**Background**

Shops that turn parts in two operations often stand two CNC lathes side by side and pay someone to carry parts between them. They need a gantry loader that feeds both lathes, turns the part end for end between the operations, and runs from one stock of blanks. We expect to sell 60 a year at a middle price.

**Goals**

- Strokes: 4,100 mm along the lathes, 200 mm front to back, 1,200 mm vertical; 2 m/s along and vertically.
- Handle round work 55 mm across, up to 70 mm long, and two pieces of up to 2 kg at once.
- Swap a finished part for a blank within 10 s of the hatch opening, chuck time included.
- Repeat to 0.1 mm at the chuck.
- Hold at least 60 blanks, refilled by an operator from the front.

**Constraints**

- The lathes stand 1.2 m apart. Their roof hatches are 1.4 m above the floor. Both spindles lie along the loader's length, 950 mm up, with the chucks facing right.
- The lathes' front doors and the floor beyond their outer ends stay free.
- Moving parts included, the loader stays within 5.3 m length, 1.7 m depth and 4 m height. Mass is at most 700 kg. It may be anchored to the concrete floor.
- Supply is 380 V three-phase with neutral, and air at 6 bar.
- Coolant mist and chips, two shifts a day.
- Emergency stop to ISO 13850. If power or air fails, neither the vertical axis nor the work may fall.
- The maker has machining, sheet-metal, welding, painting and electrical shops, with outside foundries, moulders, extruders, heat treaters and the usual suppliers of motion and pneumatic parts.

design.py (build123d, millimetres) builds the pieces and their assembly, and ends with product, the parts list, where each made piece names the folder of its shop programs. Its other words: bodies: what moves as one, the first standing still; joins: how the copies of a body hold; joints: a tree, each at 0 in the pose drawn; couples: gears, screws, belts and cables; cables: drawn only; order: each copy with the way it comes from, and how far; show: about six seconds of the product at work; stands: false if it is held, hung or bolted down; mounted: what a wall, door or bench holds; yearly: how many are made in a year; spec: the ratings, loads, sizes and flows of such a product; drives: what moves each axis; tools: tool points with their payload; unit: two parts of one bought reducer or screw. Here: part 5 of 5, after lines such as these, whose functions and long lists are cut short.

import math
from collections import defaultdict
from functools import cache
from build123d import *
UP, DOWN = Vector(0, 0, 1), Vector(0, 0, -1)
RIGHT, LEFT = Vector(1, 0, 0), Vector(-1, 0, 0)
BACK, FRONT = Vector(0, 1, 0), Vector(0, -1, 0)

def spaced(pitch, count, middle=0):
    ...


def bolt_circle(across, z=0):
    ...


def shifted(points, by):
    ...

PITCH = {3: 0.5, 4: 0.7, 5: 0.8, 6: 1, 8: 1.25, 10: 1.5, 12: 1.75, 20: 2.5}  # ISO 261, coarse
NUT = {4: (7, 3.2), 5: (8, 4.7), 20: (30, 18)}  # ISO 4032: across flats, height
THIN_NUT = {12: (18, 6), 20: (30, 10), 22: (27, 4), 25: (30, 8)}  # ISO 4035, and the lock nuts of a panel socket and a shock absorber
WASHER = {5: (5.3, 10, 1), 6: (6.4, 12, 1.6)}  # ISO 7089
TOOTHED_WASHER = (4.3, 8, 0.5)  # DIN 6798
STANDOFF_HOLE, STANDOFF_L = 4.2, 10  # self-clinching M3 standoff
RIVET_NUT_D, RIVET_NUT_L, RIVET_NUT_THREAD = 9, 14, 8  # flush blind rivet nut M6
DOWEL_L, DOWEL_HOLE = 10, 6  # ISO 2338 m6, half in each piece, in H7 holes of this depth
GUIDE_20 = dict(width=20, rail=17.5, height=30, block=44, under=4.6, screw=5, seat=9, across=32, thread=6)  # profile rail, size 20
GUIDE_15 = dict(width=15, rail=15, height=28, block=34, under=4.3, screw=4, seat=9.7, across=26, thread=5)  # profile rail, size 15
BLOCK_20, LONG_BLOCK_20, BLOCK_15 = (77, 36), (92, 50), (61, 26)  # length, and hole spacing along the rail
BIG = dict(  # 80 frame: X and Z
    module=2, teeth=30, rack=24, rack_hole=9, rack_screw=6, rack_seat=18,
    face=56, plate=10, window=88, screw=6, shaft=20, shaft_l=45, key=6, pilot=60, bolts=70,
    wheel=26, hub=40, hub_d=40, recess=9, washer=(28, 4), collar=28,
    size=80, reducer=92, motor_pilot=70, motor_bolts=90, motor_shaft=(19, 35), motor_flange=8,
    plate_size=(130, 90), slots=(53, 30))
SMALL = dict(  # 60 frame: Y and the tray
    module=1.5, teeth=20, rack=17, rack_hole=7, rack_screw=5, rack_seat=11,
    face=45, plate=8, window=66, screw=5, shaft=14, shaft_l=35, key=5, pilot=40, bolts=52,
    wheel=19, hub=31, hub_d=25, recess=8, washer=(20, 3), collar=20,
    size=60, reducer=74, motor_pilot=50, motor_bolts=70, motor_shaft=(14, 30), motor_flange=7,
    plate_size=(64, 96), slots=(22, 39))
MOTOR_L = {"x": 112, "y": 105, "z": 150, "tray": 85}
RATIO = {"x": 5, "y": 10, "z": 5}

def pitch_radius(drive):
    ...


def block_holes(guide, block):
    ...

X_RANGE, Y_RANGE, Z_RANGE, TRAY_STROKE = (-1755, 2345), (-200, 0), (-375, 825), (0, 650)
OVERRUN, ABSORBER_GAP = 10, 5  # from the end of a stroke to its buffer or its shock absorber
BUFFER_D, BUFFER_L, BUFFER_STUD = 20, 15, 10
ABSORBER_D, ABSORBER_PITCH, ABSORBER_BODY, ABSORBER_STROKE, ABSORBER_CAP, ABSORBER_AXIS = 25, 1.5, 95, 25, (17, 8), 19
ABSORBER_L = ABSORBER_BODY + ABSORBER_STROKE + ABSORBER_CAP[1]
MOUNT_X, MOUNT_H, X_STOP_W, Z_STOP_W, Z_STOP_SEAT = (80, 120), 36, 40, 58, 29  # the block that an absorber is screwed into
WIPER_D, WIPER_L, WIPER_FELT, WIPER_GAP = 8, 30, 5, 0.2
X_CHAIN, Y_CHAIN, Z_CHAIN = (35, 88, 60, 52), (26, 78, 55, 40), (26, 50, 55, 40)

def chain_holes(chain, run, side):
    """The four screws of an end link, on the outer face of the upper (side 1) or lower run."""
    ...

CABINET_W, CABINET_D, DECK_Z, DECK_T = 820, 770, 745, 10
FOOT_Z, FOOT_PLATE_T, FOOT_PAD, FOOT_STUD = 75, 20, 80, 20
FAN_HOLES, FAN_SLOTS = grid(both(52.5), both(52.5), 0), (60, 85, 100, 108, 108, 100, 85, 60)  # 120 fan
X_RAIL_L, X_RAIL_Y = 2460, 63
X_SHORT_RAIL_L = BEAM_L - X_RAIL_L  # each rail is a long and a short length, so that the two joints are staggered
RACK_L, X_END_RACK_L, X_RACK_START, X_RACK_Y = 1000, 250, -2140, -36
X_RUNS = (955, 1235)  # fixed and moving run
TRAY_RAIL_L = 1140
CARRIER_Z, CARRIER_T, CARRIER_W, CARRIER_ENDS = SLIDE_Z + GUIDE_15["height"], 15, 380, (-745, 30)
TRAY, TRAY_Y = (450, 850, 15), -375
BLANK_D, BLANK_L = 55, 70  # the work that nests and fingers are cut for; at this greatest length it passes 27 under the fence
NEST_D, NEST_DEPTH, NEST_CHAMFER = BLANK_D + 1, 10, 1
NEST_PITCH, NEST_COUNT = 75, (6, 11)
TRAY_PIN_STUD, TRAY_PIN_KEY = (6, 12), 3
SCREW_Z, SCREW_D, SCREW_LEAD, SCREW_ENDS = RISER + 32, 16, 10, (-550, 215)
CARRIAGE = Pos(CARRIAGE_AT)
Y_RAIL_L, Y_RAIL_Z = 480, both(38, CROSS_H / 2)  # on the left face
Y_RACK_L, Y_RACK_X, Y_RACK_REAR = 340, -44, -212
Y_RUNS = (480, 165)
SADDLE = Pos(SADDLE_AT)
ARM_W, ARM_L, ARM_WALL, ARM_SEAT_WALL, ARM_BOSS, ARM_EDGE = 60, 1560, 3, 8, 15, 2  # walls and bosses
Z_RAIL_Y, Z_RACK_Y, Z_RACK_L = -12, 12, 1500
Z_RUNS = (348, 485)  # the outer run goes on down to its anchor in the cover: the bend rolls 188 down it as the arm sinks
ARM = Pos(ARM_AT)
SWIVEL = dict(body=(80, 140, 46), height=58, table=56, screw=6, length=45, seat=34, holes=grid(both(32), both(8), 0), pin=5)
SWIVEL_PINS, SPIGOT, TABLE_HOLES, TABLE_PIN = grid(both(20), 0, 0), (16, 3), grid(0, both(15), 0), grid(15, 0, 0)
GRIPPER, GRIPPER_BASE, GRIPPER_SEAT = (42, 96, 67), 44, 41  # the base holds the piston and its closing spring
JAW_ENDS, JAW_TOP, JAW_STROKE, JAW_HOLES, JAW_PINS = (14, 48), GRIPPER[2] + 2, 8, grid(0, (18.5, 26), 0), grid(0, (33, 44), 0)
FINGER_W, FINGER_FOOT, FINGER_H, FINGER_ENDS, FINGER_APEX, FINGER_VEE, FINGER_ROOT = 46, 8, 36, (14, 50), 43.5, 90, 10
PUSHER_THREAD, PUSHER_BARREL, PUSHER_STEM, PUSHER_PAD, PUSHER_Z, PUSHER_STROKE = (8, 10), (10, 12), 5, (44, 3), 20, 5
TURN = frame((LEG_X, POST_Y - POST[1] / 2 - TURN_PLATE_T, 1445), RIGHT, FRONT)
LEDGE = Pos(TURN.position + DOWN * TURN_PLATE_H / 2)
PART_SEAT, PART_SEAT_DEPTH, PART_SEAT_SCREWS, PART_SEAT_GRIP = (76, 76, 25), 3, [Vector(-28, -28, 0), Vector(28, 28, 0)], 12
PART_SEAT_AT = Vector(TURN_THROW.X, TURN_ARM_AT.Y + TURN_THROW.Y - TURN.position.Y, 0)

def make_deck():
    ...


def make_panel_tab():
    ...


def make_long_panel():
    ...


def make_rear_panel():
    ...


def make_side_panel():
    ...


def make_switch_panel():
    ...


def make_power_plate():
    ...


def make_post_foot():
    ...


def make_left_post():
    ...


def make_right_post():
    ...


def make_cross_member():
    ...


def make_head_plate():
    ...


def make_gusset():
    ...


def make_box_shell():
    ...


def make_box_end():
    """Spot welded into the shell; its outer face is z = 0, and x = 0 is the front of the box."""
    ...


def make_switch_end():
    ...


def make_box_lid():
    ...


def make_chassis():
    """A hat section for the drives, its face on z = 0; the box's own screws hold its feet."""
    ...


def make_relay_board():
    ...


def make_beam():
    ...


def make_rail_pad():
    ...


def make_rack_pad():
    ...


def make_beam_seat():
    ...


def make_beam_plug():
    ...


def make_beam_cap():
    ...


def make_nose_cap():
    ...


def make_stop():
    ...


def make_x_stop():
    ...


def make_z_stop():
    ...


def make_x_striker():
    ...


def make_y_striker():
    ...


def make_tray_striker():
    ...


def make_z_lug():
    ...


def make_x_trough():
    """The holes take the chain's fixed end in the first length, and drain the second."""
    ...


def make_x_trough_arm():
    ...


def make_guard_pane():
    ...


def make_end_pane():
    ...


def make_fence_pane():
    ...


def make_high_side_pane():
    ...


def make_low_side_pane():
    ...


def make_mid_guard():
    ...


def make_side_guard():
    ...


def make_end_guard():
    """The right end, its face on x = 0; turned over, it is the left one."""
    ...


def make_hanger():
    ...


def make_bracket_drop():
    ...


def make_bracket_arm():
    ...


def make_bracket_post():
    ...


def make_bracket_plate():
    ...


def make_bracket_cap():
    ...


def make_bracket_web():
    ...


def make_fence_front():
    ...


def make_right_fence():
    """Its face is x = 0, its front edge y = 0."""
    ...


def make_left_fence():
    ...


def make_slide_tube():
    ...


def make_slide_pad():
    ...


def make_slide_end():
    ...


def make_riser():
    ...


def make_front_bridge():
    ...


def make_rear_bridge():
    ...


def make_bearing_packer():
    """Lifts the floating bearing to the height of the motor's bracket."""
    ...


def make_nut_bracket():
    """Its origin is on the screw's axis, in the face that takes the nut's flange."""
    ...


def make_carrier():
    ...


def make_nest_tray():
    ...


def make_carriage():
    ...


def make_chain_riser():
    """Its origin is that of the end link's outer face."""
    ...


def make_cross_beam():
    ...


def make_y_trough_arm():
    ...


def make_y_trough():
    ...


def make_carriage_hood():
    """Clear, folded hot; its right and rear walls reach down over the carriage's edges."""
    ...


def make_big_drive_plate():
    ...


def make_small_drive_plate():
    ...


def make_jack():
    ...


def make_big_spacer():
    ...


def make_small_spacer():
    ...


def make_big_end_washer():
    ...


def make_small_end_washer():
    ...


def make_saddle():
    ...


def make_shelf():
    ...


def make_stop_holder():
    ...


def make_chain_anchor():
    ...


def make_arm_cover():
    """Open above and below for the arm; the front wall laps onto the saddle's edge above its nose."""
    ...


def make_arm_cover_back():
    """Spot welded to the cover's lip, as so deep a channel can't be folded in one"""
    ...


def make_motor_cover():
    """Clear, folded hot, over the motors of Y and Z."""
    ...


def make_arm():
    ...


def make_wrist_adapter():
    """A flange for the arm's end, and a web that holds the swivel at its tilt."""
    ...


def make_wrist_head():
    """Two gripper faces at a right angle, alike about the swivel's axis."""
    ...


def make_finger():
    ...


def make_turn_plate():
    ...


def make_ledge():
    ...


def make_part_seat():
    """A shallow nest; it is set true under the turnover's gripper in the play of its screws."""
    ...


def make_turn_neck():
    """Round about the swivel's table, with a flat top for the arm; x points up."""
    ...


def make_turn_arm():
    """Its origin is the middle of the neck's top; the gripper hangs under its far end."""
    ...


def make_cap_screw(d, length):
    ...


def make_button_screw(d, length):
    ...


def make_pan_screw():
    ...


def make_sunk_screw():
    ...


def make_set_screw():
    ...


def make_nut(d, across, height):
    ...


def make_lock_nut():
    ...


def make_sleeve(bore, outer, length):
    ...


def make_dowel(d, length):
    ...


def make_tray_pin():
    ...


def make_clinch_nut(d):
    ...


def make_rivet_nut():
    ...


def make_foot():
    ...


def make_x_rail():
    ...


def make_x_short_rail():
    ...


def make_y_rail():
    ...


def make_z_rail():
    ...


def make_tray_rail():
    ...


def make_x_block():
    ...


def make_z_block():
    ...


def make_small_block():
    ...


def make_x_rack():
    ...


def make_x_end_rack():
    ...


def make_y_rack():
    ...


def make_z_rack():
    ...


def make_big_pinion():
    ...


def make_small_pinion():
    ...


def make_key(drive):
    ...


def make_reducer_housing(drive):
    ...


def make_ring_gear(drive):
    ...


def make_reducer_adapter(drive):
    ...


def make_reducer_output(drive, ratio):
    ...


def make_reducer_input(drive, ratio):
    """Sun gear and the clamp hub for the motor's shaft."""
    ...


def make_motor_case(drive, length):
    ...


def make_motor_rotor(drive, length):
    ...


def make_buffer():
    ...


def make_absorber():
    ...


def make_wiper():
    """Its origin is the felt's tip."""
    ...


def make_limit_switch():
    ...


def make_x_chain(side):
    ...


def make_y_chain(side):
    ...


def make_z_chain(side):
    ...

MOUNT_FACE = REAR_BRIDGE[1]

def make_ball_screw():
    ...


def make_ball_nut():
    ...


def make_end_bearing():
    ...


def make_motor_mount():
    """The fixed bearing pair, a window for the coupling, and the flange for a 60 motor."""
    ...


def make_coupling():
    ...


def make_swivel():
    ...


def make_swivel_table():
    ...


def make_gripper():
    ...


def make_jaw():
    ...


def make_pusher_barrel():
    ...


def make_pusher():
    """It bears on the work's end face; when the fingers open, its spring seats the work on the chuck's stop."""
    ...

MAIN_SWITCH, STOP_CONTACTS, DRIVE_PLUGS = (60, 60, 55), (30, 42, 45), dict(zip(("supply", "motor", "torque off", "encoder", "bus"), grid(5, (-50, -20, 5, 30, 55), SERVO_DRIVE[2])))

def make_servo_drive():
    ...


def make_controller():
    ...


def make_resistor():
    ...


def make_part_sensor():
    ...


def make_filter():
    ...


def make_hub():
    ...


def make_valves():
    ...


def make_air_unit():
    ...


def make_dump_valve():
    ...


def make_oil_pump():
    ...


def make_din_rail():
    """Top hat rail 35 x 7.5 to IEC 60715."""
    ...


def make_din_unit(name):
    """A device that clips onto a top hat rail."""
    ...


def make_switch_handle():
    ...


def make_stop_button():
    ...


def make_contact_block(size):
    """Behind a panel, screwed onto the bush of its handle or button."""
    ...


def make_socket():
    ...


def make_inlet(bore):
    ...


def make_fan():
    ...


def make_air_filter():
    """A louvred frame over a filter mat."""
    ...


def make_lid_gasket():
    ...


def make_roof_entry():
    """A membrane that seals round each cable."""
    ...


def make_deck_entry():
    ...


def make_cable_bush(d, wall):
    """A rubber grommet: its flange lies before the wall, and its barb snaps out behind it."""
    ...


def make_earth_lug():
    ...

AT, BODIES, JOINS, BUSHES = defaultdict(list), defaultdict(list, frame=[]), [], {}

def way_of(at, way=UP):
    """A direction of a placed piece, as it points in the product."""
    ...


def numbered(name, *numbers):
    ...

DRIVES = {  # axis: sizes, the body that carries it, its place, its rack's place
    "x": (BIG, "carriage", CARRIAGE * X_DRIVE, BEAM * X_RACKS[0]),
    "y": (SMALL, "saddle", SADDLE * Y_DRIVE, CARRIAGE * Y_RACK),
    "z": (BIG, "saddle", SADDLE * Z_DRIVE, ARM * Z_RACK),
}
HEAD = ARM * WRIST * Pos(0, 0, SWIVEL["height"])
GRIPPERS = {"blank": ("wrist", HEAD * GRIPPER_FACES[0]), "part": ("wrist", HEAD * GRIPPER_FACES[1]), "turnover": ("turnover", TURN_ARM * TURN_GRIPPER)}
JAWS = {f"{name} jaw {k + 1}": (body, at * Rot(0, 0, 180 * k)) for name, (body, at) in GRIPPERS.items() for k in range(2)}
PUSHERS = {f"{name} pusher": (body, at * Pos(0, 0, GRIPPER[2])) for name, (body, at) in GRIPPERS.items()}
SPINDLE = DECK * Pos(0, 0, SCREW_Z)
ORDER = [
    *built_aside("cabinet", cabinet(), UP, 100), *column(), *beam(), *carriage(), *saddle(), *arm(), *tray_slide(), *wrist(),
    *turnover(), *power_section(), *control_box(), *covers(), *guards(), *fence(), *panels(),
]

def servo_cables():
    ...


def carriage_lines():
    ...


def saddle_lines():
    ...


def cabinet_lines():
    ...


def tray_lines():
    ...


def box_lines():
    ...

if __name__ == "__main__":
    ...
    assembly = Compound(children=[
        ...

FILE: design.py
        AT["Deck"][0] * make_deck(),  # Deck-1
        *[at * make_panel_tab() for at in AT["Panel tab"]],  # Panel tab
        *[at * make_rivet_nut() for at in AT["Rivet nut M6"]],  # Rivet nut M6
        *[at * make_cable_bush(*BUSHES["Cable bush 40x2"]) for at in AT["Cable bush 40x2"]],  # Cable bush 40x2
        *[at * make_button_screw(4, 10) for at in AT["Button screw M4x10"]],  # Button screw M4x10
        *[at * make_sleeve(*TOOTHED_WASHER) for at in AT["Toothed washer"]],  # Toothed washer
        *[at * make_earth_lug() for at in AT["Earth lug"]],  # Earth lug
        *[at * make_nut(4, *NUT[4]) for at in AT["Nut M4"]],  # Nut M4
        *[at * make_foot() for at in AT["Foot"]],  # Foot
        *[at * make_nut(20, *NUT[20]) for at in AT["Nut M20"]],  # Nut M20
        *[at * make_post_foot() for at in AT["Post foot"]],  # Post foot
        AT["Left post"][0] * make_left_post(),  # Left post-1
        AT["Right post"][0] * make_right_post(),  # Right post-1
        *[at * make_cross_member() for at in AT["Cross member"]],  # Cross member
        *[at * make_head_plate() for at in AT["Head plate"]],  # Head plate
        *[at * make_gusset() for at in AT["Gusset"]],  # Gusset
        AT["Deck entry"][0] * make_deck_entry(),  # Deck entry-1
        *[at * make_cable_bush(*BUSHES["Cable bush 8.5x5"]) for at in AT["Cable bush 8.5x5"]],  # Cable bush 8.5x5
        *[at * make_cable_bush(*BUSHES["Cable bush 22x5"]) for at in AT["Cable bush 22x5"]],  # Cable bush 22x5
        AT["Cable bush 12x5"][0] * make_cable_bush(*BUSHES["Cable bush 12x5"]),  # Cable bush 12x5-1
        *[at * make_cap_screw(10, 25) for at in AT["Cap screw M10x25"]],  # Cap screw M10x25
        *[at * make_dowel(8, 20) for at in AT["Dowel 8x20"]],  # Dowel 8x20
        AT["Beam"][0] * make_beam(),  # Beam-1
        *[at * make_rail_pad() for at in AT["Rail pad"]],  # Rail pad
        *[at * make_rack_pad() for at in AT["Rack pad"]],  # Rack pad
        *[at * make_x_stop() for at in AT["X stop"]],  # X stop
        *[at * make_beam_seat() for at in AT["Beam seat"]],  # Beam seat
        *[at * make_beam_plug() for at in AT["Beam plug"]],  # Beam plug
        *[at * make_x_trough() for at in AT["X trough"]],  # X trough
        *[at * make_x_trough_arm() for at in AT["X trough arm"]],  # X trough arm
        *[at * make_cap_screw(10, 30) for at in AT["Cap screw M10x30"]],  # Cap screw M10x30
        AT["Cable bush 12x6"][0] * make_cable_bush(*BUSHES["Cable bush 12x6"]),  # Cable bush 12x6-1
        *[at * make_x_rail() for at in AT["X rail"]],  # X rail
        *[at * make_x_short_rail() for at in AT["X short rail"]],  # X short rail
        *[at * make_cap_screw(5, 16) for at in AT["Cap screw M5x16"]],  # Cap screw M5x16
        *[at * make_x_rack() for at in AT["X rack"]],  # X rack
        *[at * make_cap_screw(6, 25) for at in AT["Cap screw M6x25"]],  # Cap screw M6x25
        AT["X end rack"][0] * make_x_end_rack(),  # X end rack-1
        *[at * make_x_block() for at in AT["X block"]],  # X block
        *[at * make_cable_bush(*BUSHES["Cable bush 8.5x6"]) for at in AT["Cable bush 8.5x6"]],  # Cable bush 8.5x6
        *[at * make_stop() for at in AT["Stop"]],  # Stop
        *[at * make_cap_screw(6, 30) for at in AT["Cap screw M6x30"]],  # Cap screw M6x30
        *[at * make_limit_switch() for at in AT["Limit switch"]],  # Limit switch
        *[at * make_cap_screw(3, 10) for at in AT["Cap screw M3x10"]],  # Cap screw M3x10
        *[at * make_buffer() for at in AT["Buffer"]],  # Buffer
        *[at * make_absorber() for at in AT["Shock absorber"]],  # Shock absorber
        *[at * make_nut(ABSORBER_D, *THIN_NUT[ABSORBER_D]) for at in AT["Absorber nut"]],  # Absorber nut
        *[at * make_beam_cap() for at in AT["Beam cap"]],  # Beam cap
        *[at * make_sunk_screw() for at in AT["Sunk screw M5x20"]],  # Sunk screw M5x20
        *[at * make_cap_screw(6, 12) for at in AT["Cap screw M6x12"]],  # Cap screw M6x12
        AT["X chain fixed run"][0] * make_x_chain(-1),  # X chain fixed run-1
        AT["X chain moving run"][0] * make_x_chain(1),  # X chain moving run-1
        *[at * make_cap_screw(4, 12) for at in AT["Cap screw M4x12"]],  # Cap screw M4x12
        AT["Carriage"][0] * make_carriage(),  # Carriage-1
        *[at * make_x_striker() for at in AT["X striker"]],  # X striker
        *[at * make_cap_screw(8, 30) for at in AT["Cap screw M8x30"]],  # Cap screw M8x30
        *[at * make_wiper() for at in AT["Rack wiper"]],  # Rack wiper
        *[at * make_dowel(10, 24) for at in AT["Dowel 10x24"]],  # Dowel 10x24
        AT["Y trough"][0] * make_y_trough(),  # Y trough-1
        *[at * make_y_trough_arm() for at in AT["Y trough arm"]],  # Y trough arm
        AT["Cross beam"][0] * make_cross_beam(),  # Cross beam-1
        *[at * make_y_rail() for at in AT["Y rail"]],  # Y rail
        *[at * make_cap_screw(4, 16) for at in AT["Cap screw M4x16"]],  # Cap screw M4x16
        AT["Y rack"][0] * make_y_rack(),  # Y rack-1
        *[at * make_cap_screw(5, 20) for at in AT["Cap screw M5x20"]],  # Cap screw M5x20
        *[at * make_cable_bush(*BUSHES["Cable bush 8.5x9"]) for at in AT["Cable bush 8.5x9"]],  # Cable bush 8.5x9
        *[at * make_small_block() for at in AT["Y block"]],  # Y block
        AT["Nose cap"][0] * make_nose_cap(),  # Nose cap-1
        *[at * make_cap_screw(6, 16) for at in AT["Cap screw M6x16"]],  # Cap screw M6x16
        AT["Y chain fixed run"][0] * make_y_chain(-1),  # Y chain fixed run-1
        AT["Y chain moving run"][0] * make_y_chain(1),  # Y chain moving run-1
        AT["Chain riser"][0] * make_chain_riser(),  # Chain riser-1
        *[at * make_cap_screw(4, 40) for at in AT["Cap screw M4x40"]],  # Cap screw M4x40
        *[at * make_cap_screw(8, 20) for at in AT["Cap screw M8x20"]],  # Cap screw M8x20
        *[at * make_reducer_housing(BIG) for at in AT["Big reducer housing"]],  # Big reducer housing
        *[at * make_ring_gear(BIG) for at in AT["Big ring gear"]],  # Big ring gear
        *[at * make_reducer_adapter(BIG) for at in AT["Big reducer adapter"]],  # Big reducer adapter
        *[at * make_reducer_output(BIG, RATIO["x"]) for at in AT["Big reducer output"]],  # Big reducer output
        *[at * make_reducer_input(BIG, RATIO["x"]) for at in AT["Big reducer input"]],  # Big reducer input
        *[at * make_big_drive_plate() for at in AT["Big drive plate"]],  # Big drive plate
        *[at * make_cap_screw(6, 20) for at in AT["Cap screw M6x20"]],  # Cap screw M6x20
        *[at * make_big_spacer() for at in AT["Big spacer"]],  # Big spacer
        *[at * make_key(BIG) for at in AT["Big key"]],  # Big key
        *[at * make_big_pinion() for at in AT["Big pinion"]],  # Big pinion
        *[at * make_big_end_washer() for at in AT["Big end washer"]],  # Big end washer
        *[at * make_button_screw(6, 20) for at in AT["Button screw M6x20"]],  # Button screw M6x20
        AT["X motor"][0] * make_motor_case(BIG, MOTOR_L["x"]),  # X motor-1
        AT["X rotor"][0] * make_motor_rotor(BIG, MOTOR_L["x"]),  # X rotor-1
        *[at * make_sleeve(*WASHER[6]) for at in AT["Washer M6"]],  # Washer M6
        *[at * make_jack() for at in AT["Jack"]],  # Jack
        *[at * make_cap_screw(4, 20) for at in AT["Cap screw M4x20"]],  # Cap screw M4x20
        *[at * make_set_screw() for at in AT["Set screw M5x25"]],  # Set screw M5x25
        *[at * make_nut(5, *NUT[5]) for at in AT["Nut M5"]],  # Nut M5
        AT["Oil pump"][0] * make_oil_pump(),  # Oil pump-1
        *[at * make_cap_screw(4, 8) for at in AT["Cap screw M4x8"]],  # Cap screw M4x8
        *[at * make_hub() for at in AT["Sensor hub"]],  # Sensor hub
        AT["Saddle"][0] * make_saddle(),  # Saddle-1
        *[at * make_z_block() for at in AT["Z block"]],  # Z block
        AT["Y striker"][0] * make_y_striker(),  # Y striker-1
        AT["Stop holder"][0] * make_stop_holder(),  # Stop holder-1
        *[at * make_z_stop() for at in AT["Z stop"]],  # Z stop
        *[at * make_cap_screw(6, 40) for at in AT["Cap screw M6x40"]],  # Cap screw M6x40
        *[at * make_cable_bush(*BUSHES["Cable bush 8.5x15"]) for at in AT["Cable bush 8.5x15"]],  # Cable bush 8.5x15
        AT["Shelf"][0] * make_shelf(),  # Shelf-1
        AT["Small reducer housing"][0] * make_reducer_housing(SMALL),  # Small reducer housing-1
        AT["Small ring gear"][0] * make_ring_gear(SMALL),  # Small ring gear-1
        AT["Small reducer adapter"][0] * make_reducer_adapter(SMALL),  # Small reducer adapter-1
        AT["Small reducer output"][0] * make_reducer_output(SMALL, RATIO["y"]),  # Small reducer output-1
        AT["Small reducer input"][0] * make_reducer_input(SMALL, RATIO["y"]),  # Small reducer input-1
        AT["Small drive plate"][0] * make_small_drive_plate(),  # Small drive plate-1
        AT["Small spacer"][0] * make_small_spacer(),  # Small spacer-1
        AT["Small key"][0] * make_key(SMALL),  # Small key-1
        AT["Small pinion"][0] * make_small_pinion(),  # Small pinion-1
        AT["Small end washer"][0] * make_small_end_washer(),  # Small end washer-1
        AT["Button screw M5x16"][0] * make_button_screw(5, 16),  # Button screw M5x16-1
        AT["Y motor"][0] * make_motor_case(SMALL, MOTOR_L["y"]),  # Y motor-1
        AT["Y rotor"][0] * make_motor_rotor(SMALL, MOTOR_L["y"]),  # Y rotor-1
        *[at * make_sleeve(*WASHER[5]) for at in AT["Washer M5"]],  # Washer M5
        *[at * make_valves() for at in AT["Valve block"]],  # Valve block
        AT["Arm"][0] * make_arm(),  # Arm-1
        AT["Z rail"][0] * make_z_rail(),  # Z rail-1
        AT["Z rack"][0] * make_z_rack(),  # Z rack-1
        *[at * make_z_lug() for at in AT["Z lug"]],  # Z lug
        AT["Z motor"][0] * make_motor_case(BIG, MOTOR_L["z"]),  # Z motor-1
        AT["Z rotor"][0] * make_motor_rotor(BIG, MOTOR_L["z"]),  # Z rotor-1
        AT["Z chain fixed run"][0] * make_z_chain(-1),  # Z chain fixed run-1
        AT["Z chain moving run"][0] * make_z_chain(1),  # Z chain moving run-1
        *[at * make_cap_screw(4, 30) for at in AT["Cap screw M4x30"]],  # Cap screw M4x30
        AT["Chain anchor"][0] * make_chain_anchor(),  # Chain anchor-1
        *[at * make_cap_screw(5, 12) for at in AT["Cap screw M5x12"]],  # Cap screw M5x12
        *[at * make_slide_tube() for at in AT["Slide tube"]],  # Slide tube
        *[at * make_slide_pad() for at in AT["Slide pad"]],  # Slide pad
        AT["Slide end"][0] * make_slide_end(),  # Slide end-1
        *[at * make_riser() for at in AT["Riser"]],  # Riser
        AT["Front bridge"][0] * make_front_bridge(),  # Front bridge-1
        AT["Rear bridge"][0] * make_rear_bridge(),  # Rear bridge-1
        AT["Ball screw"][0] * make_ball_screw(),  # Ball screw-1
        AT["Ball nut"][0] * make_ball_nut(),  # Ball nut-1
        AT["Nut bracket"][0] * make_nut_bracket(),  # Nut bracket-1
        AT["End bearing"][0] * make_end_bearing(),  # End bearing-1
        AT["Bearing packer"][0] * make_bearing_packer(),  # Bearing packer-1
        AT["Motor mount"][0] * make_motor_mount(),  # Motor mount-1
        AT["Bearing nut"][0] * make_nut(12, *THIN_NUT[12]),  # Bearing nut-1
        AT["Coupling"][0] * make_coupling(),  # Coupling-1
        AT["Tray motor"][0] * make_motor_case(SMALL, MOTOR_L["tray"]),  # Tray motor-1
        AT["Tray rotor"][0] * make_motor_rotor(SMALL, MOTOR_L["tray"]),  # Tray rotor-1
        AT["Carrier"][0] * make_carrier(),  # Carrier-1
        *[at * make_tray_pin() for at in AT["Tray pin"]],  # Tray pin
        AT["Tray striker"][0] * make_tray_striker(),  # Tray striker-1
        *[at * make_cap_screw(6, 60) for at in AT["Cap screw M6x60"]],  # Cap screw M6x60
        *[at * make_cap_screw(8, 16) for at in AT["Cap screw M8x16"]],  # Cap screw M8x16
        *[at * make_tray_rail() for at in AT["Tray rail"]],  # Tray rail
        *[at * make_small_block() for at in AT["Tray block"]],  # Tray block
        *[at * make_cable_bush(*BUSHES["Cable bush 8.5x10"]) for at in AT["Cable bush 8.5x10"]],  # Cable bush 8.5x10
        AT["Nest tray"][0] * make_nest_tray(),  # Nest tray-1
        AT["Wrist adapter"][0] * make_wrist_adapter(),  # Wrist adapter-1
        *[at * make_dowel(3, DOWEL_L) for at in AT["Dowel 3x10"]],  # Dowel 3x10
        *[at * make_dowel(4, DOWEL_L) for at in AT["Dowel 4x10"]],  # Dowel 4x10
        *[at * make_dowel(5, DOWEL_L) for at in AT["Dowel 5x10"]],  # Dowel 5x10
        *[at * make_swivel() for at in AT["Swivel"]],  # Swivel
        *[at * make_swivel_table() for at in AT["Swivel table"]],  # Swivel table
        *[at * make_cap_screw(6, 45) for at in AT["Cap screw M6x45"]],  # Cap screw M6x45
        AT["Wrist head"][0] * make_wrist_head(),  # Wrist head-1
        *[at * make_gripper() for at in AT["Gripper"]],  # Gripper
        *[at * make_jaw() for at in AT["Jaw"]],  # Jaw
        *[at * make_cap_screw(4, 50) for at in AT["Cap screw M4x50"]],  # Cap screw M4x50
        *[at * make_finger() for at in AT["Finger"]],  # Finger
        *[at * make_pusher_barrel() for at in AT["Pusher barrel"]],  # Pusher barrel
        *[at * make_pusher() for at in AT["Pusher"]],  # Pusher
        AT["Turn plate"][0] * make_turn_plate(),  # Turn plate-1
        AT["Ledge"][0] * make_ledge(),  # Ledge-1
        AT["Turn neck"][0] * make_turn_neck(),  # Turn neck-1
        AT["Turn arm"][0] * make_turn_arm(),  # Turn arm-1
        AT["Part seat"][0] * make_part_seat(),  # Part seat-1
        AT["Part sensor"][0] * make_part_sensor(),  # Part sensor-1
        AT["Power plate"][0] * make_power_plate(),  # Power plate-1
        *[at * make_clinch_nut(4) for at in AT["Clinch nut M4"]],  # Clinch nut M4
        *[at * make_din_rail() for at in AT["DIN rail"]],  # DIN rail
        AT["Breaker"][0] * make_din_unit("Breaker"),  # Breaker-1
        *[at * make_din_unit("Contactor") for at in AT["Contactor"]],  # Contactor
        AT["Power supply"][0] * make_din_unit("Power supply"),  # Power supply-1
        *[at * make_din_unit("Terminal block") for at in AT["Terminal block"]],  # Terminal block
        AT["Mains filter"][0] * make_filter(),  # Mains filter-1
        AT["Air unit"][0] * make_air_unit(),  # Air unit-1
        AT["Dump valve"][0] * make_dump_valve(),  # Dump valve-1
        *[at * make_button_screw(6, 16) for at in AT["Button screw M6x16"]],  # Button screw M6x16
        AT["Cable gland"][0] * make_inlet(12),  # Cable gland-1
        AT["Lead gland"][0] * make_inlet(9),  # Lead gland-1
        AT["Air inlet"][0] * make_inlet(8),  # Air inlet-1
        *[at * make_nut(20, *THIN_NUT[20]) for at in AT["Thin nut M20"]],  # Thin nut M20
        AT["Box shell"][0] * make_box_shell(),  # Box shell-1
        *[at * make_clinch_nut(5) for at in AT["Clinch nut M5"]],  # Clinch nut M5
        AT["Switch end"][0] * make_switch_end(),  # Switch end-1
        AT["Box end"][0] * make_box_end(),  # Box end-1
        AT["Roof entry"][0] * make_roof_entry(),  # Roof entry-1
        *[at * make_stop_button() for at in AT["Stop button"]],  # Stop button
        *[at * make_contact_block(STOP_CONTACTS) for at in AT["Stop contacts"]],  # Stop contacts
        *[at * make_socket() for at in AT["Socket"]],  # Socket
        *[at * make_nut(22, *THIN_NUT[22]) for at in AT["Socket nut"]],  # Socket nut
        AT["Fan"][0] * make_fan(),  # Fan-1
        *[at * make_air_filter() for at in AT["Air filter"]],  # Air filter
        AT["Chassis"][0] * make_chassis(),  # Chassis-1
        *[at * make_sleeve(3, STANDOFF_HOLE, STANDOFF_L) for at in AT["Standoff M3x10"]],  # Standoff M3x10
        AT["Relay board"][0] * make_relay_board(),  # Relay board-1
        *[at * make_pan_screw() for at in AT["Pan screw M3x6"]],  # Pan screw M3x6
        *[at * make_servo_drive() for at in AT["Servo drive"]],  # Servo drive
        AT["Controller"][0] * make_controller(),  # Controller-1

        *[at * make_resistor() for at in AT["Braking resistor"]],  # Braking resistor
        AT["Safety relay"][0] * make_din_unit("Safety relay"),  # Safety relay-1
        AT["Fuse terminals"][0] * make_din_unit("Fuse terminals"),  # Fuse terminals-1
        AT["Drive breakers"][0] * make_din_unit("Drive breakers"),  # Drive breakers-1
        *[at * make_cable_bush(*BUSHES["Cable bush 40x6.5"]) for at in AT["Cable bush 40x6.5"]],  # Cable bush 40x6.5
        AT["Box lid"][0] * make_box_lid(),  # Box lid-1
        AT["Lid gasket"][0] * make_lid_gasket(),  # Lid gasket-1
        *[at * make_button_screw(5, 8) for at in AT["Button screw M5x8"]],  # Button screw M5x8
        AT["Arm cover"][0] * make_arm_cover(),  # Arm cover-1
        AT["Arm cover back"][0] * make_arm_cover_back(),  # Arm cover back-1
        AT["Carriage hood"][0] * make_carriage_hood(),  # Carriage hood-1
        AT["Motor cover"][0] * make_motor_cover(),  # Motor cover-1
        *[at * make_bracket_plate() for at in AT["Bracket plate"]],  # Bracket plate
        *[at * make_bracket_drop() for at in AT["Bracket drop"]],  # Bracket drop
        *[at * make_bracket_arm() for at in AT["Bracket arm"]],  # Bracket arm
        *[at * make_bracket_post() for at in AT["Bracket post"]],  # Bracket post
        *[at * make_bracket_web() for at in AT["Bracket web"]],  # Bracket web
        *[at * make_bracket_cap() for at in AT["Bracket cap"]],  # Bracket cap
        *[at * make_end_guard() for at in AT["End guard"]],  # End guard
        *[at * make_hanger() for at in AT["Hanger"]],  # Hanger
        *[at * make_button_screw(6, 12) for at in AT["Button screw M6x12"]],  # Button screw M6x12
        *[at * make_side_guard() for at in AT["Side guard"]],  # Side guard
        AT["Mid guard"][0] * make_mid_guard(),  # Mid guard-1
        *[at * make_lock_nut() for at in AT["Lock nut M6"]],  # Lock nut M6
        AT["Left fence"][0] * make_left_fence(),  # Left fence-1
        *[at * make_button_screw(5, 10) for at in AT["Button screw M5x10"]],  # Button screw M5x10
        AT["Right fence"][0] * make_right_fence(),  # Right fence-1
        AT["Fence front"][0] * make_fence_front(),  # Fence front-1
        *[at * make_guard_pane() for at in AT["Guard pane"]],  # Guard pane
        *[at * make_end_pane() for at in AT["End pane"]],  # End pane
        AT["Fence pane"][0] * make_fence_pane(),  # Fence pane-1
        *[at * make_high_side_pane() for at in AT["High side pane"]],  # High side pane
        *[at * make_low_side_pane() for at in AT["Low side pane"]],  # Low side pane
        AT["Switch panel"][0] * make_switch_panel(),  # Switch panel-1
        AT["Switch handle"][0] * make_switch_handle(),  # Switch handle-1
        AT["Main switch"][0] * make_contact_block(MAIN_SWITCH),  # Main switch-1
        AT["Long panel"][0] * make_long_panel(),  # Long panel-1
        AT["Rear panel"][0] * make_rear_panel(),  # Rear panel-1
        AT["Side panel"][0] * make_side_panel(),  # Side panel-1
    ])


# ================================================================ the product
FRAME_PAINT, GUARD_PAINT, BEAM_PAINT, RED_PAINT = "#a9a3a8 paint", "#b8aea6 paint", "#a3a29e paint", "#b5201a paint"
SILVER, OLIVE, DARK = "anodised aluminium", "#77756a anodised aluminium", "#57544e anodised aluminium"
S235, DC01, ALUMINIUM = "mild steel S235", "steel DC01", "aluminium 6061-T6"


def made(material, finish, *names):
    return {name: {"folder": name.lower().replace(" ", "_"), "material": material, "finish": finish} for name in names}


def sold(article, material, finish, grams, *threads):
    return {"bought": article, "material": material, "finish": finish, "grams": round(grams, 1), **({"threads": [t for group in threads for t in group]} if threads else {})}


def threads(points, way, d, length, male=False, pitch=None):
    return [{"male": male, "d": d, "pitch": pitch or PITCH[d], "from": list(p), "to": list(p + way * length)} for p in points]


STANDARDS = {"Cap screw": "ISO4762", "Button screw": "ISO7380", "Sunk screw": "ISO10642", "Pan screw": "ISO7045", "Set screw": "ISO4026",
             "Nut": "ISO4032", "Lock nut": "ISO7040", "Washer": "ISO7089", "Dowel": "ISO2338", "Clinch nut": "CLINCH", "Standoff": "STANDOFF"}
# Screws that clamp sheet or a thin wall stretch too little to keep their preload: they come with a nylon patch to DIN 267-28, which unlike a liquid lock spares polycarbonate.
PATCHED = [name for name in AT if name.startswith("Button screw")] + [f"Cap screw {size}" for size in ("M4x8", "M4x12", "M5x12", "M6x12", "M8x16", "M8x20")]
FASTENERS = {name: {"bought": f"{STANDARDS[kind]} {size}" + " with locking patch" * (name in PATCHED)}
             for name in AT for kind, _, size in [name.rpartition(" ")] if kind in STANDARDS and size[-1].isdigit()}
STEEL, CASE = "bearing steel 100Cr6", "PC-ABS V0"


def rack_set(drive):
    return f"helical rack and pinion set, module {drive['module']}, {drive['teeth']} teeth, hardened and ground"


def guide_pieces():
    rail = lambda guide, length, per_mm: sold(f"profile rail {guide['width']} x {length}, hardened and ground", STEEL, "steel", per_mm * length)
    runner = lambda guide, size, grams: sold(f"ball guide block {guide['width']}, {size[0]} long, with wipers and built-in oil reservoirs", STEEL, "steel", grams,
                                             threads(block_holes(guide, size), DOWN, guide["screw"], guide["thread"]))
    toothed = lambda drive, length, per_mm: sold(rack_set(drive), "steel C45", "blackened steel", per_mm * length)
    return {
        "X rail": rail(GUIDE_20, X_RAIL_L, 2.2), "X short rail": rail(GUIDE_20, X_SHORT_RAIL_L, 2.2), "Z rail": rail(GUIDE_20, ARM_L, 2.2),
        "Y rail": rail(GUIDE_15, Y_RAIL_L, 1.45), "Tray rail": rail(GUIDE_15, TRAY_RAIL_L, 1.45),
        "X block": runner(GUIDE_20, BLOCK_20, 300), "Z block": runner(GUIDE_20, LONG_BLOCK_20, 390), "Y block": runner(GUIDE_15, BLOCK_15, 180), "Tray block": runner(GUIDE_15, BLOCK_15, 180),
        "X rack": toothed(BIG, RACK_L, 4.1), "X end rack": toothed(BIG, X_END_RACK_L, 4.1), "Z rack": toothed(BIG, Z_RACK_L, 4.1), "Y rack": toothed(SMALL, Y_RACK_L, 2.1),
    }


def reducer_pieces(size, drive, ratio, grams, pinion_grams):
    article, d = f"planetary reducer {drive['size']}, {ratio}:1, clamp hub, keyed shaft, lip seal", drive["screw"]
    return {
        f"{size} reducer housing": sold(article, ALUMINIUM, SILVER, 0.25 * grams, threads(bolt_circle(drive["bolts"]), UP, d, 2.3 * d)),
        f"{size} ring gear": sold(article, "alloy steel 42CrMo4", "blackened steel", 0.1 * grams),
        f"{size} reducer adapter": sold(article, ALUMINIUM, SILVER, 0.2 * grams, threads(bolt_circle(drive["motor_bolts"], drive["reducer"]), DOWN, d, 2.3 * d)),
        f"{size} reducer output": sold(article, "case-hardening steel 16MnCr5", "steel", 0.35 * grams, threads([DOWN * drive["shaft_l"]], UP, d, 2.7 * d)),
        f"{size} reducer input": sold(article, "case-hardening steel 16MnCr5", "steel", 0.1 * grams),
        f"{size} key": sold(f"parallel key DIN 6885 {drive['key']} x {drive['key']}", "steel C45", "steel", drive["key"] ** 3 / 35),
        f"{size} pinion": sold(rack_set(drive), "case-hardening steel 16MnCr5", "steel", pinion_grams),
    }


def motor_pieces(name, rating, grams):
    article = f"AC servo motor 220 V {rating}, 3000 rpm, IP65, absolute encoder"
    return {f"{name} motor": sold(article, ALUMINIUM, "black paint", 0.7 * grams), f"{name} rotor": sold(article, "steel C45", "steel", 0.3 * grams)}


def chain_pieces(name, chain, runs, per_mm):
    article = f"energy chain {chain[0]} x {chain[1]} R{chain[2]}, with end links"
    tapped = lambda side: [] if (name, side) == ("Z", 1) else threads(chain_holes(chain, runs[side > 0], side), DOWN * side, 4, 14)
    return {f"{name} chain {run} run": sold(article, "PA6-GF30", "#3a3734 plastic", per_mm * (runs[side > 0] + chain[2]), tapped(side)) for run, side in (("fixed", -1), ("moving", 1))}


BALL_SCREW = f"ball screw {SCREW_D} x {SCREW_LEAD} with flanged nut, wipers and built-in oil reservoir"
AIR_SWIVEL = "pneumatic rotary actuator 180 deg, size 50, 5.5 N m at 6 bar, cross roller bearing for 25 N m, shock absorbers for 1.8 J, with meter-out throttles, double pilot-operated check valve with hand vent, air and signal feed-through"
AIR_GRIPPER = f"parallel gripper with wedge and air cylinder, {JAW_STROKE} a jaw, 570 N at 6 bar, grip-keeping spring 155 N, pressure-holding check valves, two switches"
PUSHER = f"spring pusher for a gripper, stroke {PUSHER_STROKE}, 30 N"
MOUNT_THREAD = threads([Vector(MOUNT_X[0], 0, ABSORBER_AXIS)], RIGHT, ABSORBER_D, MOUNT_X[1] - MOUNT_X[0], False, ABSORBER_PITCH)
BUSH_20, BUSH_22 = threads([Vector()], DOWN, 20, 14, True, 1.5), threads([Vector()], DOWN, 22, 12, True, 1)
RING_22 = threads([Vector()], DOWN, 22, 14, False, 1)
PIECES = {
    **made(S235, FRAME_PAINT, "Front leg", "Rear leg", "Long rail", "Low side rail", "Top side rail", "Anchor pad", "Deck", "Panel tab",
           "Post foot", "Left post", "Right post", "Cross member", "Head plate", "Gusset"),
    "Foot plate": {"folder": "foot_plate", "material": S235, "finish": FRAME_PAINT, "threads": threads([Vector()], UP, FOOT_STUD, FOOT_PLATE_T)},
    **made(DC01, FRAME_PAINT, "Floor", "Long panel", "Rear panel", "Side panel", "Switch panel", "Box shell", "Box end", "Switch end", "Box lid", "Arm cover", "Arm cover back"),
    **made("galvanised steel DX51D", "zinc steel", "Power plate", "Chassis"),
    **made(S235, BEAM_PAINT, "Beam", "Rail pad", "Rack pad", "Beam seat", "Beam plug", "X trough arm", "Y trough arm", "Chain anchor",
           "Slide tube", "Slide pad", "Slide end", "Riser", "Front bridge", "Rear bridge"),
    "X stop": {"folder": "x_stop", "material": S235, "finish": BEAM_PAINT, "threads": MOUNT_THREAD},
    "Z stop": {"folder": "z_stop", "material": ALUMINIUM, "finish": SILVER, "threads": MOUNT_THREAD},
    **made(DC01, BEAM_PAINT, "X trough", "Y trough"),
    **made(S235, GUARD_PAINT, "Bracket plate", "Bracket drop", "Bracket arm", "Bracket post", "Bracket web", "Bracket cap"),
    **made(DC01, GUARD_PAINT, "Mid guard", "Side guard", "End guard", "Fence front", "Left fence", "Right fence"),
    **made(ALUMINIUM, RED_PAINT, "Beam cap", "Nose cap"),
    **made(ALUMINIUM, SILVER, "Hanger", "Carriage", "Chain riser", "Saddle", "Shelf", "Stop holder", "Big drive plate", "Small drive plate", "Stop",
           "Jack", "Bearing packer", "Nut bracket", "Carrier", "Wrist adapter", "Wrist head", "Turn plate", "Ledge", "Part seat", "Turn neck", "Turn arm"),
    **made(ALUMINIUM, DARK, "Nest tray"),
    **made("aluminium 6063-T6", OLIVE, "Cross beam"),
    **made("aluminium 6063-T6", SILVER, "Arm"),
    **made("steel C45", "blackened steel", "Big spacer", "Small spacer", "Big end washer", "Small end washer", "Finger"),
    **made(S235, "blackened steel", "X striker", "Y striker", "Tray striker", "Z lug"),
    **made("PC", "clear", "Carriage hood", "Motor cover", "Guard pane", "End pane", "Fence pane", "High side pane", "Low side pane"),
    **made("FR4", "green", "Relay board"),
    **FASTENERS,
    "Rivet nut M6": sold("flush blind rivet nut M6, knurled", "cold-heading steel C10C", "zinc steel", 3.5, threads([DOWN * RIVET_NUT_L], UP, 6, RIVET_NUT_THREAD)),
    "Bearing nut": sold("self-locking bearing nut M12x1", "steel C45", "blackened steel", 8, threads([Vector()], UP, 12, THIN_NUT[12][1], False, 1)),
    "Thin nut M20": {"bought": "ISO4035 M20x1.5"},
    **guide_pieces(),
    **reducer_pieces("Big", BIG, RATIO["x"], 2100, 560),
    **reducer_pieces("Small", SMALL, RATIO["y"], 900, 110),
    **motor_pieces("X", "750 W 2.4 N m", 2500),
    **motor_pieces("Y", "400 W 1.27 N m", 1300),
    **motor_pieces("Z", "750 W 2.4 N m with spring brake 24 V 3.2 N m", 3200),
    **motor_pieces("Tray", "200 W 0.64 N m", 900),
    **chain_pieces("X", X_CHAIN, X_RUNS, 1.2),
    **chain_pieces("Y", Y_CHAIN, Y_RUNS, 0.8),
    **chain_pieces("Z", Z_CHAIN, Z_RUNS, 0.6),
    "Foot": sold("levelling foot M20, pad 80", S235, "zinc steel", 1100, threads([UP * 130], DOWN, FOOT_STUD, 87, True)),
    "Buffer": sold("urethane buffer 20 x 15 with M6 stud", "TPU", "black rubber", 9, threads([Vector()], DOWN, 6, BUFFER_STUD, True)),
    "Shock absorber": sold(f"hydraulic shock absorber M25x1.5, stroke {ABSORBER_STROKE}, 210 J", "steel C45", "blackened steel", 290,
                           threads([DOWN * ABSORBER_L], UP, ABSORBER_D, ABSORBER_BODY, True, ABSORBER_PITCH)),
    "Absorber nut": sold("lock nut M25x1.5", "steel C45", "blackened steel", 18, threads([Vector()], UP, ABSORBER_D, THIN_NUT[ABSORBER_D][1], False, ABSORBER_PITCH)),
    "Rack wiper": sold("felt oil wiper M8 with push-in fitting for tube 4", "brass C360", "brass", 11, threads([UP * WIPER_FELT], UP, WIPER_D, WIPER_L - WIPER_FELT - 6, True)),
    "Tray pin": sold("locating pin 10 g6 with tapered nose, hex socket and M6 stud, hardened", STEEL, "steel", 6, threads([Vector()], DOWN, *TRAY_PIN_STUD, True)),
    "Limit switch": sold("flat inductive proximity switch 24 V, range 3, PNP, normally closed", "PBT-GF30", "black plastic", 15),
    "Ball screw": sold(BALL_SCREW, STEEL, "steel", 1150, threads([BACK * (SCREW_ENDS[1] + 38)], FRONT, 12, 14, True, 1)),
    "Ball nut": sold(BALL_SCREW, STEEL, "steel", 220),
    "End bearing": sold("floating bearing block BF12 with ball bearing 6000", "steel C45", "blackened steel", 280),
    "Motor mount": sold("motor bracket 60 with fixed pair of angular bearings 7001", ALUMINIUM, "black paint", 650, threads([Vector(p.X, MOUNT_FACE, p.Y) for p in bolt_circle(SMALL["motor_bolts"])], FRONT, 5, 10)),
    "Coupling": sold("disc coupling 30, clamp hubs 10 and 14", ALUMINIUM, SILVER, 55),
    "Swivel": sold(AIR_SWIVEL, ALUMINIUM, SILVER, 1750),
    "Swivel table": sold(AIR_SWIVEL, "steel C45", "steel", 450, threads(shifted(TABLE_HOLES, UP * SWIVEL["height"]), DOWN, 6, 9.5)),
    "Part sensor": sold("photoelectric sensor 24 V with background suppression, range 150, PNP, IP67", "PBT-GF30", "#aab0c0 plastic", 45),
    "Gripper": sold(AIR_GRIPPER, ALUMINIUM, DARK, 500, threads([UP * GRIPPER[2]], DOWN, PUSHER_THREAD[0], PUSHER_THREAD[1] + 2)),
    "Pusher barrel": sold(PUSHER, "stainless steel 303", "steel", 9, threads([Vector()], DOWN, *PUSHER_THREAD, True)),
    "Pusher": sold(PUSHER, "stainless steel 303", "steel", 39),
    "Jaw": sold(AIR_GRIPPER, "case-hardening steel 16MnCr5", "steel", 60, threads(shifted(JAW_HOLES, UP * JAW_TOP), DOWN, 4, 10)),
    "Valve block": sold("manifold of three double-solenoid 5/2 valves 24 V 1 W", ALUMINIUM, SILVER, 330),
    "Air unit": sold("filter regulator G1/4 with lockable shut-off valve, gauge and pressure switch 24 V", ALUMINIUM, "grey paint", 600),
    "Dump valve": sold("soft-start and exhaust valve G1/4, 24 V 2 W, vents when off", ALUMINIUM, "grey paint", 350),
    "Air inlet": sold("bulkhead push-in fitting M20 for tube 8", "brass C360", "nickel", 55, BUSH_20),
    "Oil pump": sold("electric lubricator 24 V 5 W, 100 ml, two outlets", "PA6-GF30", "#d9d2b0 plastic", 380),
    "Sensor hub": sold("fieldbus I/O module 24 V 2 A, IP67, 16 channels, five keyed M12 sockets of 8 poles", "PBT-GF30", "#3a3734 plastic", 110),
    "DIN rail": sold("top hat rail 35 x 7.5", "galvanised steel DX51D", "zinc steel", 100),
    "Breaker": sold("circuit breaker 2 pole 230 V 16 A, curve C", CASE, "light grey plastic", 230),
    "Contactor": sold("contactor 18 A, coil 24 V, with mirror contact", CASE, "light grey plastic", 480),
    "Power supply": sold("power supply 230 V to 24 V 10 A", ALUMINIUM, SILVER, 900),
    "Terminal block": sold("terminal block 4 mm2, eight ways with earth", "PA6 V0", "grey plastic", 110),
    "Safety relay": sold("two-channel safety relay 24 V, with instant outputs and outputs delayed 0.5 s", CASE, "yellow plastic", 350),
    "Drive breakers": sold("four circuit breakers 230 V 6 A, curve C, on a comb busbar", CASE, "light grey plastic", 460),
    "Fuse terminals": sold("fuse terminals 24 V, four ways of 2 A", "PA6 V0", "grey plastic", 70),
    "Mains filter": sold("mains filter 250 V 16 A", DC01, "zinc steel", 420),
    "Toothed washer": sold("toothed lock washer DIN 6798 M4", "spring steel", "zinc steel", 0.15),
    **{name: sold(f"rubber grommet for a hole of {d} in a wall of {wall}", "rubber EPDM", "black rubber", d * (wall + 7) / 270) for name, (d, wall) in BUSHES.items()},
    "Earth lug": sold("ring lug M4 for the earth wire", "copper", "tin", 2),
    "Cable gland": sold("cable gland M20 with strain relief", "PA6", "grey plastic", 12, BUSH_20),
    "Lead gland": sold("cable gland M20 with a seal for two leads", "PA6", "grey plastic", 12, BUSH_20),
    "Switch handle": sold("lockable handle for a main switch", "PA6", "red plastic", 60, BUSH_22),
    "Main switch": sold("main switch 400 V 25 A", CASE, "black plastic", 170, RING_22),
    "Stop button": sold("emergency stop head 40, turn to release", "PA6", "red plastic", 35, BUSH_22),
    "Stop contacts": sold("enclosed contact block 24 V, IP65, two break contacts", CASE, "black plastic", 35, RING_22),
    "Socket": sold("keyed panel socket 24 V, 16 pole", "brass C360", "nickel", 35, threads([Vector()], DOWN, 22, 16, True, 1)),
    "Socket nut": sold("lock nut M22x1", "brass C360", "nickel", 8, threads([Vector()], UP, 22, 4, False, 1)),
    "Fan": sold("fan 120, 24 V 4 W", "PBT-GF30", "black plastic", 160, threads(FAN_HOLES, DOWN, 4, 12)),
    "Air filter": sold("louvred filter for a 120 fan, with mat, IP54", "ABS V0", "light grey plastic", 70),
    "Lid gasket": sold("self-adhesive gasket strip of closed-cell EPDM foam, 19 x 3", "foam", "black rubber", 22),
    "Roof entry": sold("membrane cable entry plate for ten cables, IP66", "TPE", "black rubber", 35),
    "Deck entry": sold("membrane cable entry 32 for four cables, IP66", "TPE", "black rubber", 8),
    "Servo drive": sold("servo drive 220 V 750 W, 5.5 A, 17 A peak, with fieldbus, two-channel safe torque off and dynamic brake", CASE, "dark grey plastic", 1200),
    "Controller": sold("motion controller 24 V, four axes, fieldbus master, 32 inputs and outputs", CASE, "dark grey plastic", 650),
    "Braking resistor": sold("braking resistor 50 ohm 200 W with thermal switch", ALUMINIUM, SILVER, 300),
}


def joint(name, kind, body, at, way=UP, span=None, moves=None, **more):
    line = {"at": list(at.position), "axis": [round(c, 6) for c in way_of(at, way)]}
    return {"name": name, "type": kind, "on": body, "moves": moves or name, **line, **({"range": list(span)} if span else {}), **more}


def driven(name, by, rated, peak, speed, **more):
    return {"joint": name, "by": by, "rated": rated, "peak": peak, "speed": speed, **more}


def geared(axis, size, copy, rack, **more):
    per_mm = math.degrees(1 / pitch_radius(DRIVES[axis][0]))
    return [
        {"follows": f"{axis} pinion", "drive": axis, "ratio": per_mm if axis == "y" else -per_mm, "between": [f"{size} pinion-{copy}", rack], **more},
        {"follows": f"{axis} rotor", "drive": f"{axis} pinion", "ratio": RATIO[axis], "between": [f"{size} reducer input-{copy}", f"{size} reducer output-{copy}"], "unit": True},
    ]


def gripping(name, closed):
    return {f"{name} jaw {k}": closed for k in (1, 2)}


def pushing(name, travel):
    return {f"{name} pusher": travel}


def move(seconds, *targets, **axes):
    return {"move": {**axes, **{name: value for target in targets for name, value in target.items()}}, "seconds": seconds}


LEFT_LATHE, LEFT_CHUCK, RIGHT_LATHE = -1650, -1730, 2000
GRIP = FINGER_APEX - BLANK_D / 2 / math.sin(math.radians(FINGER_VEE / 2))  # a jaw's travel until it meets the blank
PUSHED = 3  # a pusher's travel while the work is held
FINGERTIP, HELD = Pos(0, 0, JAW_TOP + FINGER_H - 10), Pos(0, 0, GRIPPER[2] + PUSHER_Z + PUSHER_PAD[1] - PUSHED)
WORK_END = GRIPPERS["blank"][1] * HELD
PICK = DECK_Z + CARRIER_Z + CARRIER_T + TRAY[2] - NEST_DEPTH + BLANK_L - WORK_END.position.Z
NEST = {"x": spaced(NEST_PITCH, NEST_COUNT[0])[0] - WORK_END.position.X, "y": -NEST_PITCH, "tray": WORK_END.position.Y - TRAY_Y - 4 * NEST_PITCH}
TURNED_UP = TURN * Rot(0, 0, 180) * TURN.inverse() * GRIPPERS["turnover"][1] * HELD
HAND_OVER, TAKE_BACK = (dict(zip("xyz", at.position + UP * BLANK_L - WORK_END.position)) for at in (TURNED_UP, LEDGE * Pos(PART_SEAT_AT + UP * (PART_SEAT[2] - PART_SEAT_DEPTH))))
product = {
    "name": "Gantry loader for two CNC lathes",
    "yearly": 60,
    "pieces": PIECES,
    "bodies": dict(BODIES),
    "joins": JOINS,
    "joints": [
        # The ranges of x, y and z are the working strokes; the controller brakes ahead of each end by the absolute encoder,
        # and a limit switch and then a shock absorber or buffer lie beyond it.
        # The carriage travels with the arm raised, and the arm has its whole stroke beside the cabinet, at a lathe.
        joint("x", "slide", "frame", CARRIAGE, RIGHT, X_RANGE, "carriage", after={"z": Z_RANGE[1]}),
        joint("y", "slide", "carriage", SADDLE, BACK, Y_RANGE, "saddle", after={"z": Z_RANGE[1]}),
        joint("z", "slide", "saddle", ARM, UP, Z_RANGE, "arm", after={"x": LEFT_LATHE}),
        joint("wrist", "hinge", "arm", HEAD, UP, (0, 180), after={"z": Z_RANGE[1]}),
        joint("turnover", "hinge", "frame", TURN, UP, (0, 180)),
        joint("tray", "slide", "frame", SPINDLE, BACK, (TRAY_STROKE[0] - OVERRUN, TRAY_STROKE[1] + OVERRUN)),  # from buffer to buffer
        joint("tray screw", "hinge", "frame", SPINDLE, BACK),
        *[joint(name, "slide", body, at * Pos(0, sum(JAW_ENDS) / 2, GRIPPER[2]), FRONT, (0, JAW_STROKE)) for name, (body, at) in JAWS.items()],
        *[joint(name, "slide", body, at, DOWN, (0, PUSHER_STROKE), holds_by="load") for name, (body, at) in PUSHERS.items()],  # the work presses it in
        *[joint(f"{axis} {part}", "hinge", body, at) for axis, (_, body, at, _) in DRIVES.items() for part in ("pinion", "rotor")],
    ],
    "couples": [
        *geared("x", "Big", 1, "X rack-2", unit=True), *geared("y", "Small", 1, "Y rack-1"), *geared("z", "Big", 2, "Z rack-1"),
        {"follows": "tray screw", "drive": "tray", "ratio": -360 / SCREW_LEAD, "between": ["Ball screw-1", "Ball nut-1"], "unit": True},
    ],
    "drives": [
        driven("x", ["X motor-1", "X rotor-1"], 350, 1050, 2000),
        driven("y", ["Y motor-1", "Y rotor-1"], 715, 2000, 500),
        driven("z", ["Z motor-1", "Z rotor-1"], 350, 1050, 2000, brake=True),
        driven("tray", ["Tray motor-1", "Tray rotor-1"], 360, 1050, 300),
        driven("wrist", ["Swivel-1", "Swivel table-1"], 5.5, 5.5, 180),
        driven("turnover", ["Swivel-2", "Swivel table-2"], 5.5, 5.5, 180),
        *[driven(name, [f"Gripper-{k // 2 + 1}", f"Jaw-{k + 1}"], 285, 285, 100) for k, name in enumerate(JAWS)],
    ],
    "tools": [{"on": f"Gripper-{k}", "at": list((GRIPPERS[name][1] * FINGERTIP).position), "payload_kg": 2} for k, name in enumerate(("blank", "part"), 1)],
    # Rails: 220 V 16 A between a phase and the neutral of the 380 V supply, through main switch, breaker and filter;
    #   behind two contactors in series it feeds the four drives (5.5 A, 17 A peak each), each by its own 6 A breaker and 3 x 0.75 mm2.
    #   Ahead of them, the supply for 24 V 10 A: by 1.5 mm2 to four fuses of 2 A, for safety relay, fan, controller, and sensors with valves.
    #   Air at 6 bar from the filter regulator goes through the dump valve to both valve blocks.
    # X, Y, Z and tray motors: drives 1 to 4, by "motor" cables of 4 x 0.75 mm2; their encoders by the "encoder" cables.
    #   The tray's drive limits its thrust to 150 N while the tray is in the fence's opening.
    # Z brake: relay 1 of the relay board, 24 V 0.5 A from the safety relay, by the "z brake" cable; a zener lets it close within 30 ms.
    # Stop buttons on control box and fence, and those of pendant and lathes by the sockets: both channels of the safety relay.
    #   At once it drops the dump valve and orders the drives to brake, which takes X 0.16 s and Z 0.09 s from 2 m/s; at rest the Z brake closes.
    #   After 0.5 s it cuts the drives' "torque off" inputs, both contactors and the brake's supply; it watches the mirror contacts, and the controller resets it.
    #   A drive that trips or loses its supply shorts its motor through its dynamic brake.
    # X and tray limit switches, turnover switches and the seat's sensor: controller inputs, by leads of their own.
    # The "signals" cable carries fieldbus and 24 V to the two hubs. Carriage hub: Y limit switches and oil pump (3 channels).
    #   Saddle hub: Z limit switches, six wrist and gripper switches on one socket, six valve coils on another (14 channels).
    # Turnover valves and pressure switch: the cabinet's terminals, by a multicore to the controller, which uses 25 of its 32 points.
    # Dump valve: the safety relay, by the cabinet's terminals. Fan: its fuse. Braking resistors: one on the X drive, one on the Z drive.
    # Oil: the pump feeds the felt wipers of the X and Z racks; blocks and ball nut carry their own, and the short Y rack is greased.
    # Lathes, by two sockets: start contacts from relays 2 and 3; hatch, chuck and spindle signals to the controller. Pendant: the third socket.
    # Earth: from the supply cable to the cabinet's terminals, and from there to frame, power plate, switch panel and control box; the motors by their cables.
    "cables": [*servo_cables(), *carriage_lines(), *saddle_lines(), *cabinet_lines(), *tray_lines(), *box_lines()],
    "order": ORDER,
    "show": [
        move(0.3, z=PICK + 100), move(0.6, NEST), move(0.3, pushing("blank", PUSHED), z=PICK), move(0.1, gripping("blank", GRIP)),  # takes a blank
        move(0.7, z=Z_RANGE[1]), move(1.2, x=LEFT_LATHE), move(0.8, z=-150, y=Y_RANGE[0]),  # down into the left lathe
        move(0.2, pushing("part", PUSHED), x=LEFT_CHUCK), move(0.1, gripping("part", GRIP)), move(0.2, x=LEFT_LATHE), move(1, wrist=180),  # draws the part from the chuck
        move(0.2, x=LEFT_CHUCK), move(0.1, gripping("blank", 0)), move(0.2, pushing("blank", 0), x=LEFT_LATHE),  # and sets the blank in
        move(0.8, z=Z_RANGE[1], y=HAND_OVER["y"]), move(1.4, x=HAND_OVER["x"], tray=NEST["tray"] + 5 * NEST_PITCH, turnover=180),
        move(0.4, pushing("turnover", PUSHED), z=HAND_OVER["z"]), move(0.1, gripping("turnover", GRIP)), move(0.1, gripping("part", 0)),  # hands the part over
        move(0.3, pushing("part", 0), z=Z_RANGE[1]), move(1, turnover=0), move(0.1, gripping("turnover", 0), pushing("turnover", 0)),  # it is set end for end on the seat
        move(1, x=TAKE_BACK["x"], turnover=180), move(0.4, pushing("part", PUSHED), z=TAKE_BACK["z"]), move(0.1, gripping("part", GRIP)),
        move(0.4, z=Z_RANGE[1]), move(1, x=RIGHT_LATHE), move(1, z=-150, wrist=0),  # down into the right lathe
    ],
    "spec": {"grams": 518000, "volts": 220, "watts": 2400},
    # It would tip with the carriage braking at an end: the floor's four M12 studs pass through the anchor pads and hold it down on its feet,
    # with 1.5 kN each at the drive's peak. Studs and nuts belong to the site
    "stands": False,
    "mounted": numbered("Anchor pad", 1, 2, 3, 4),
}
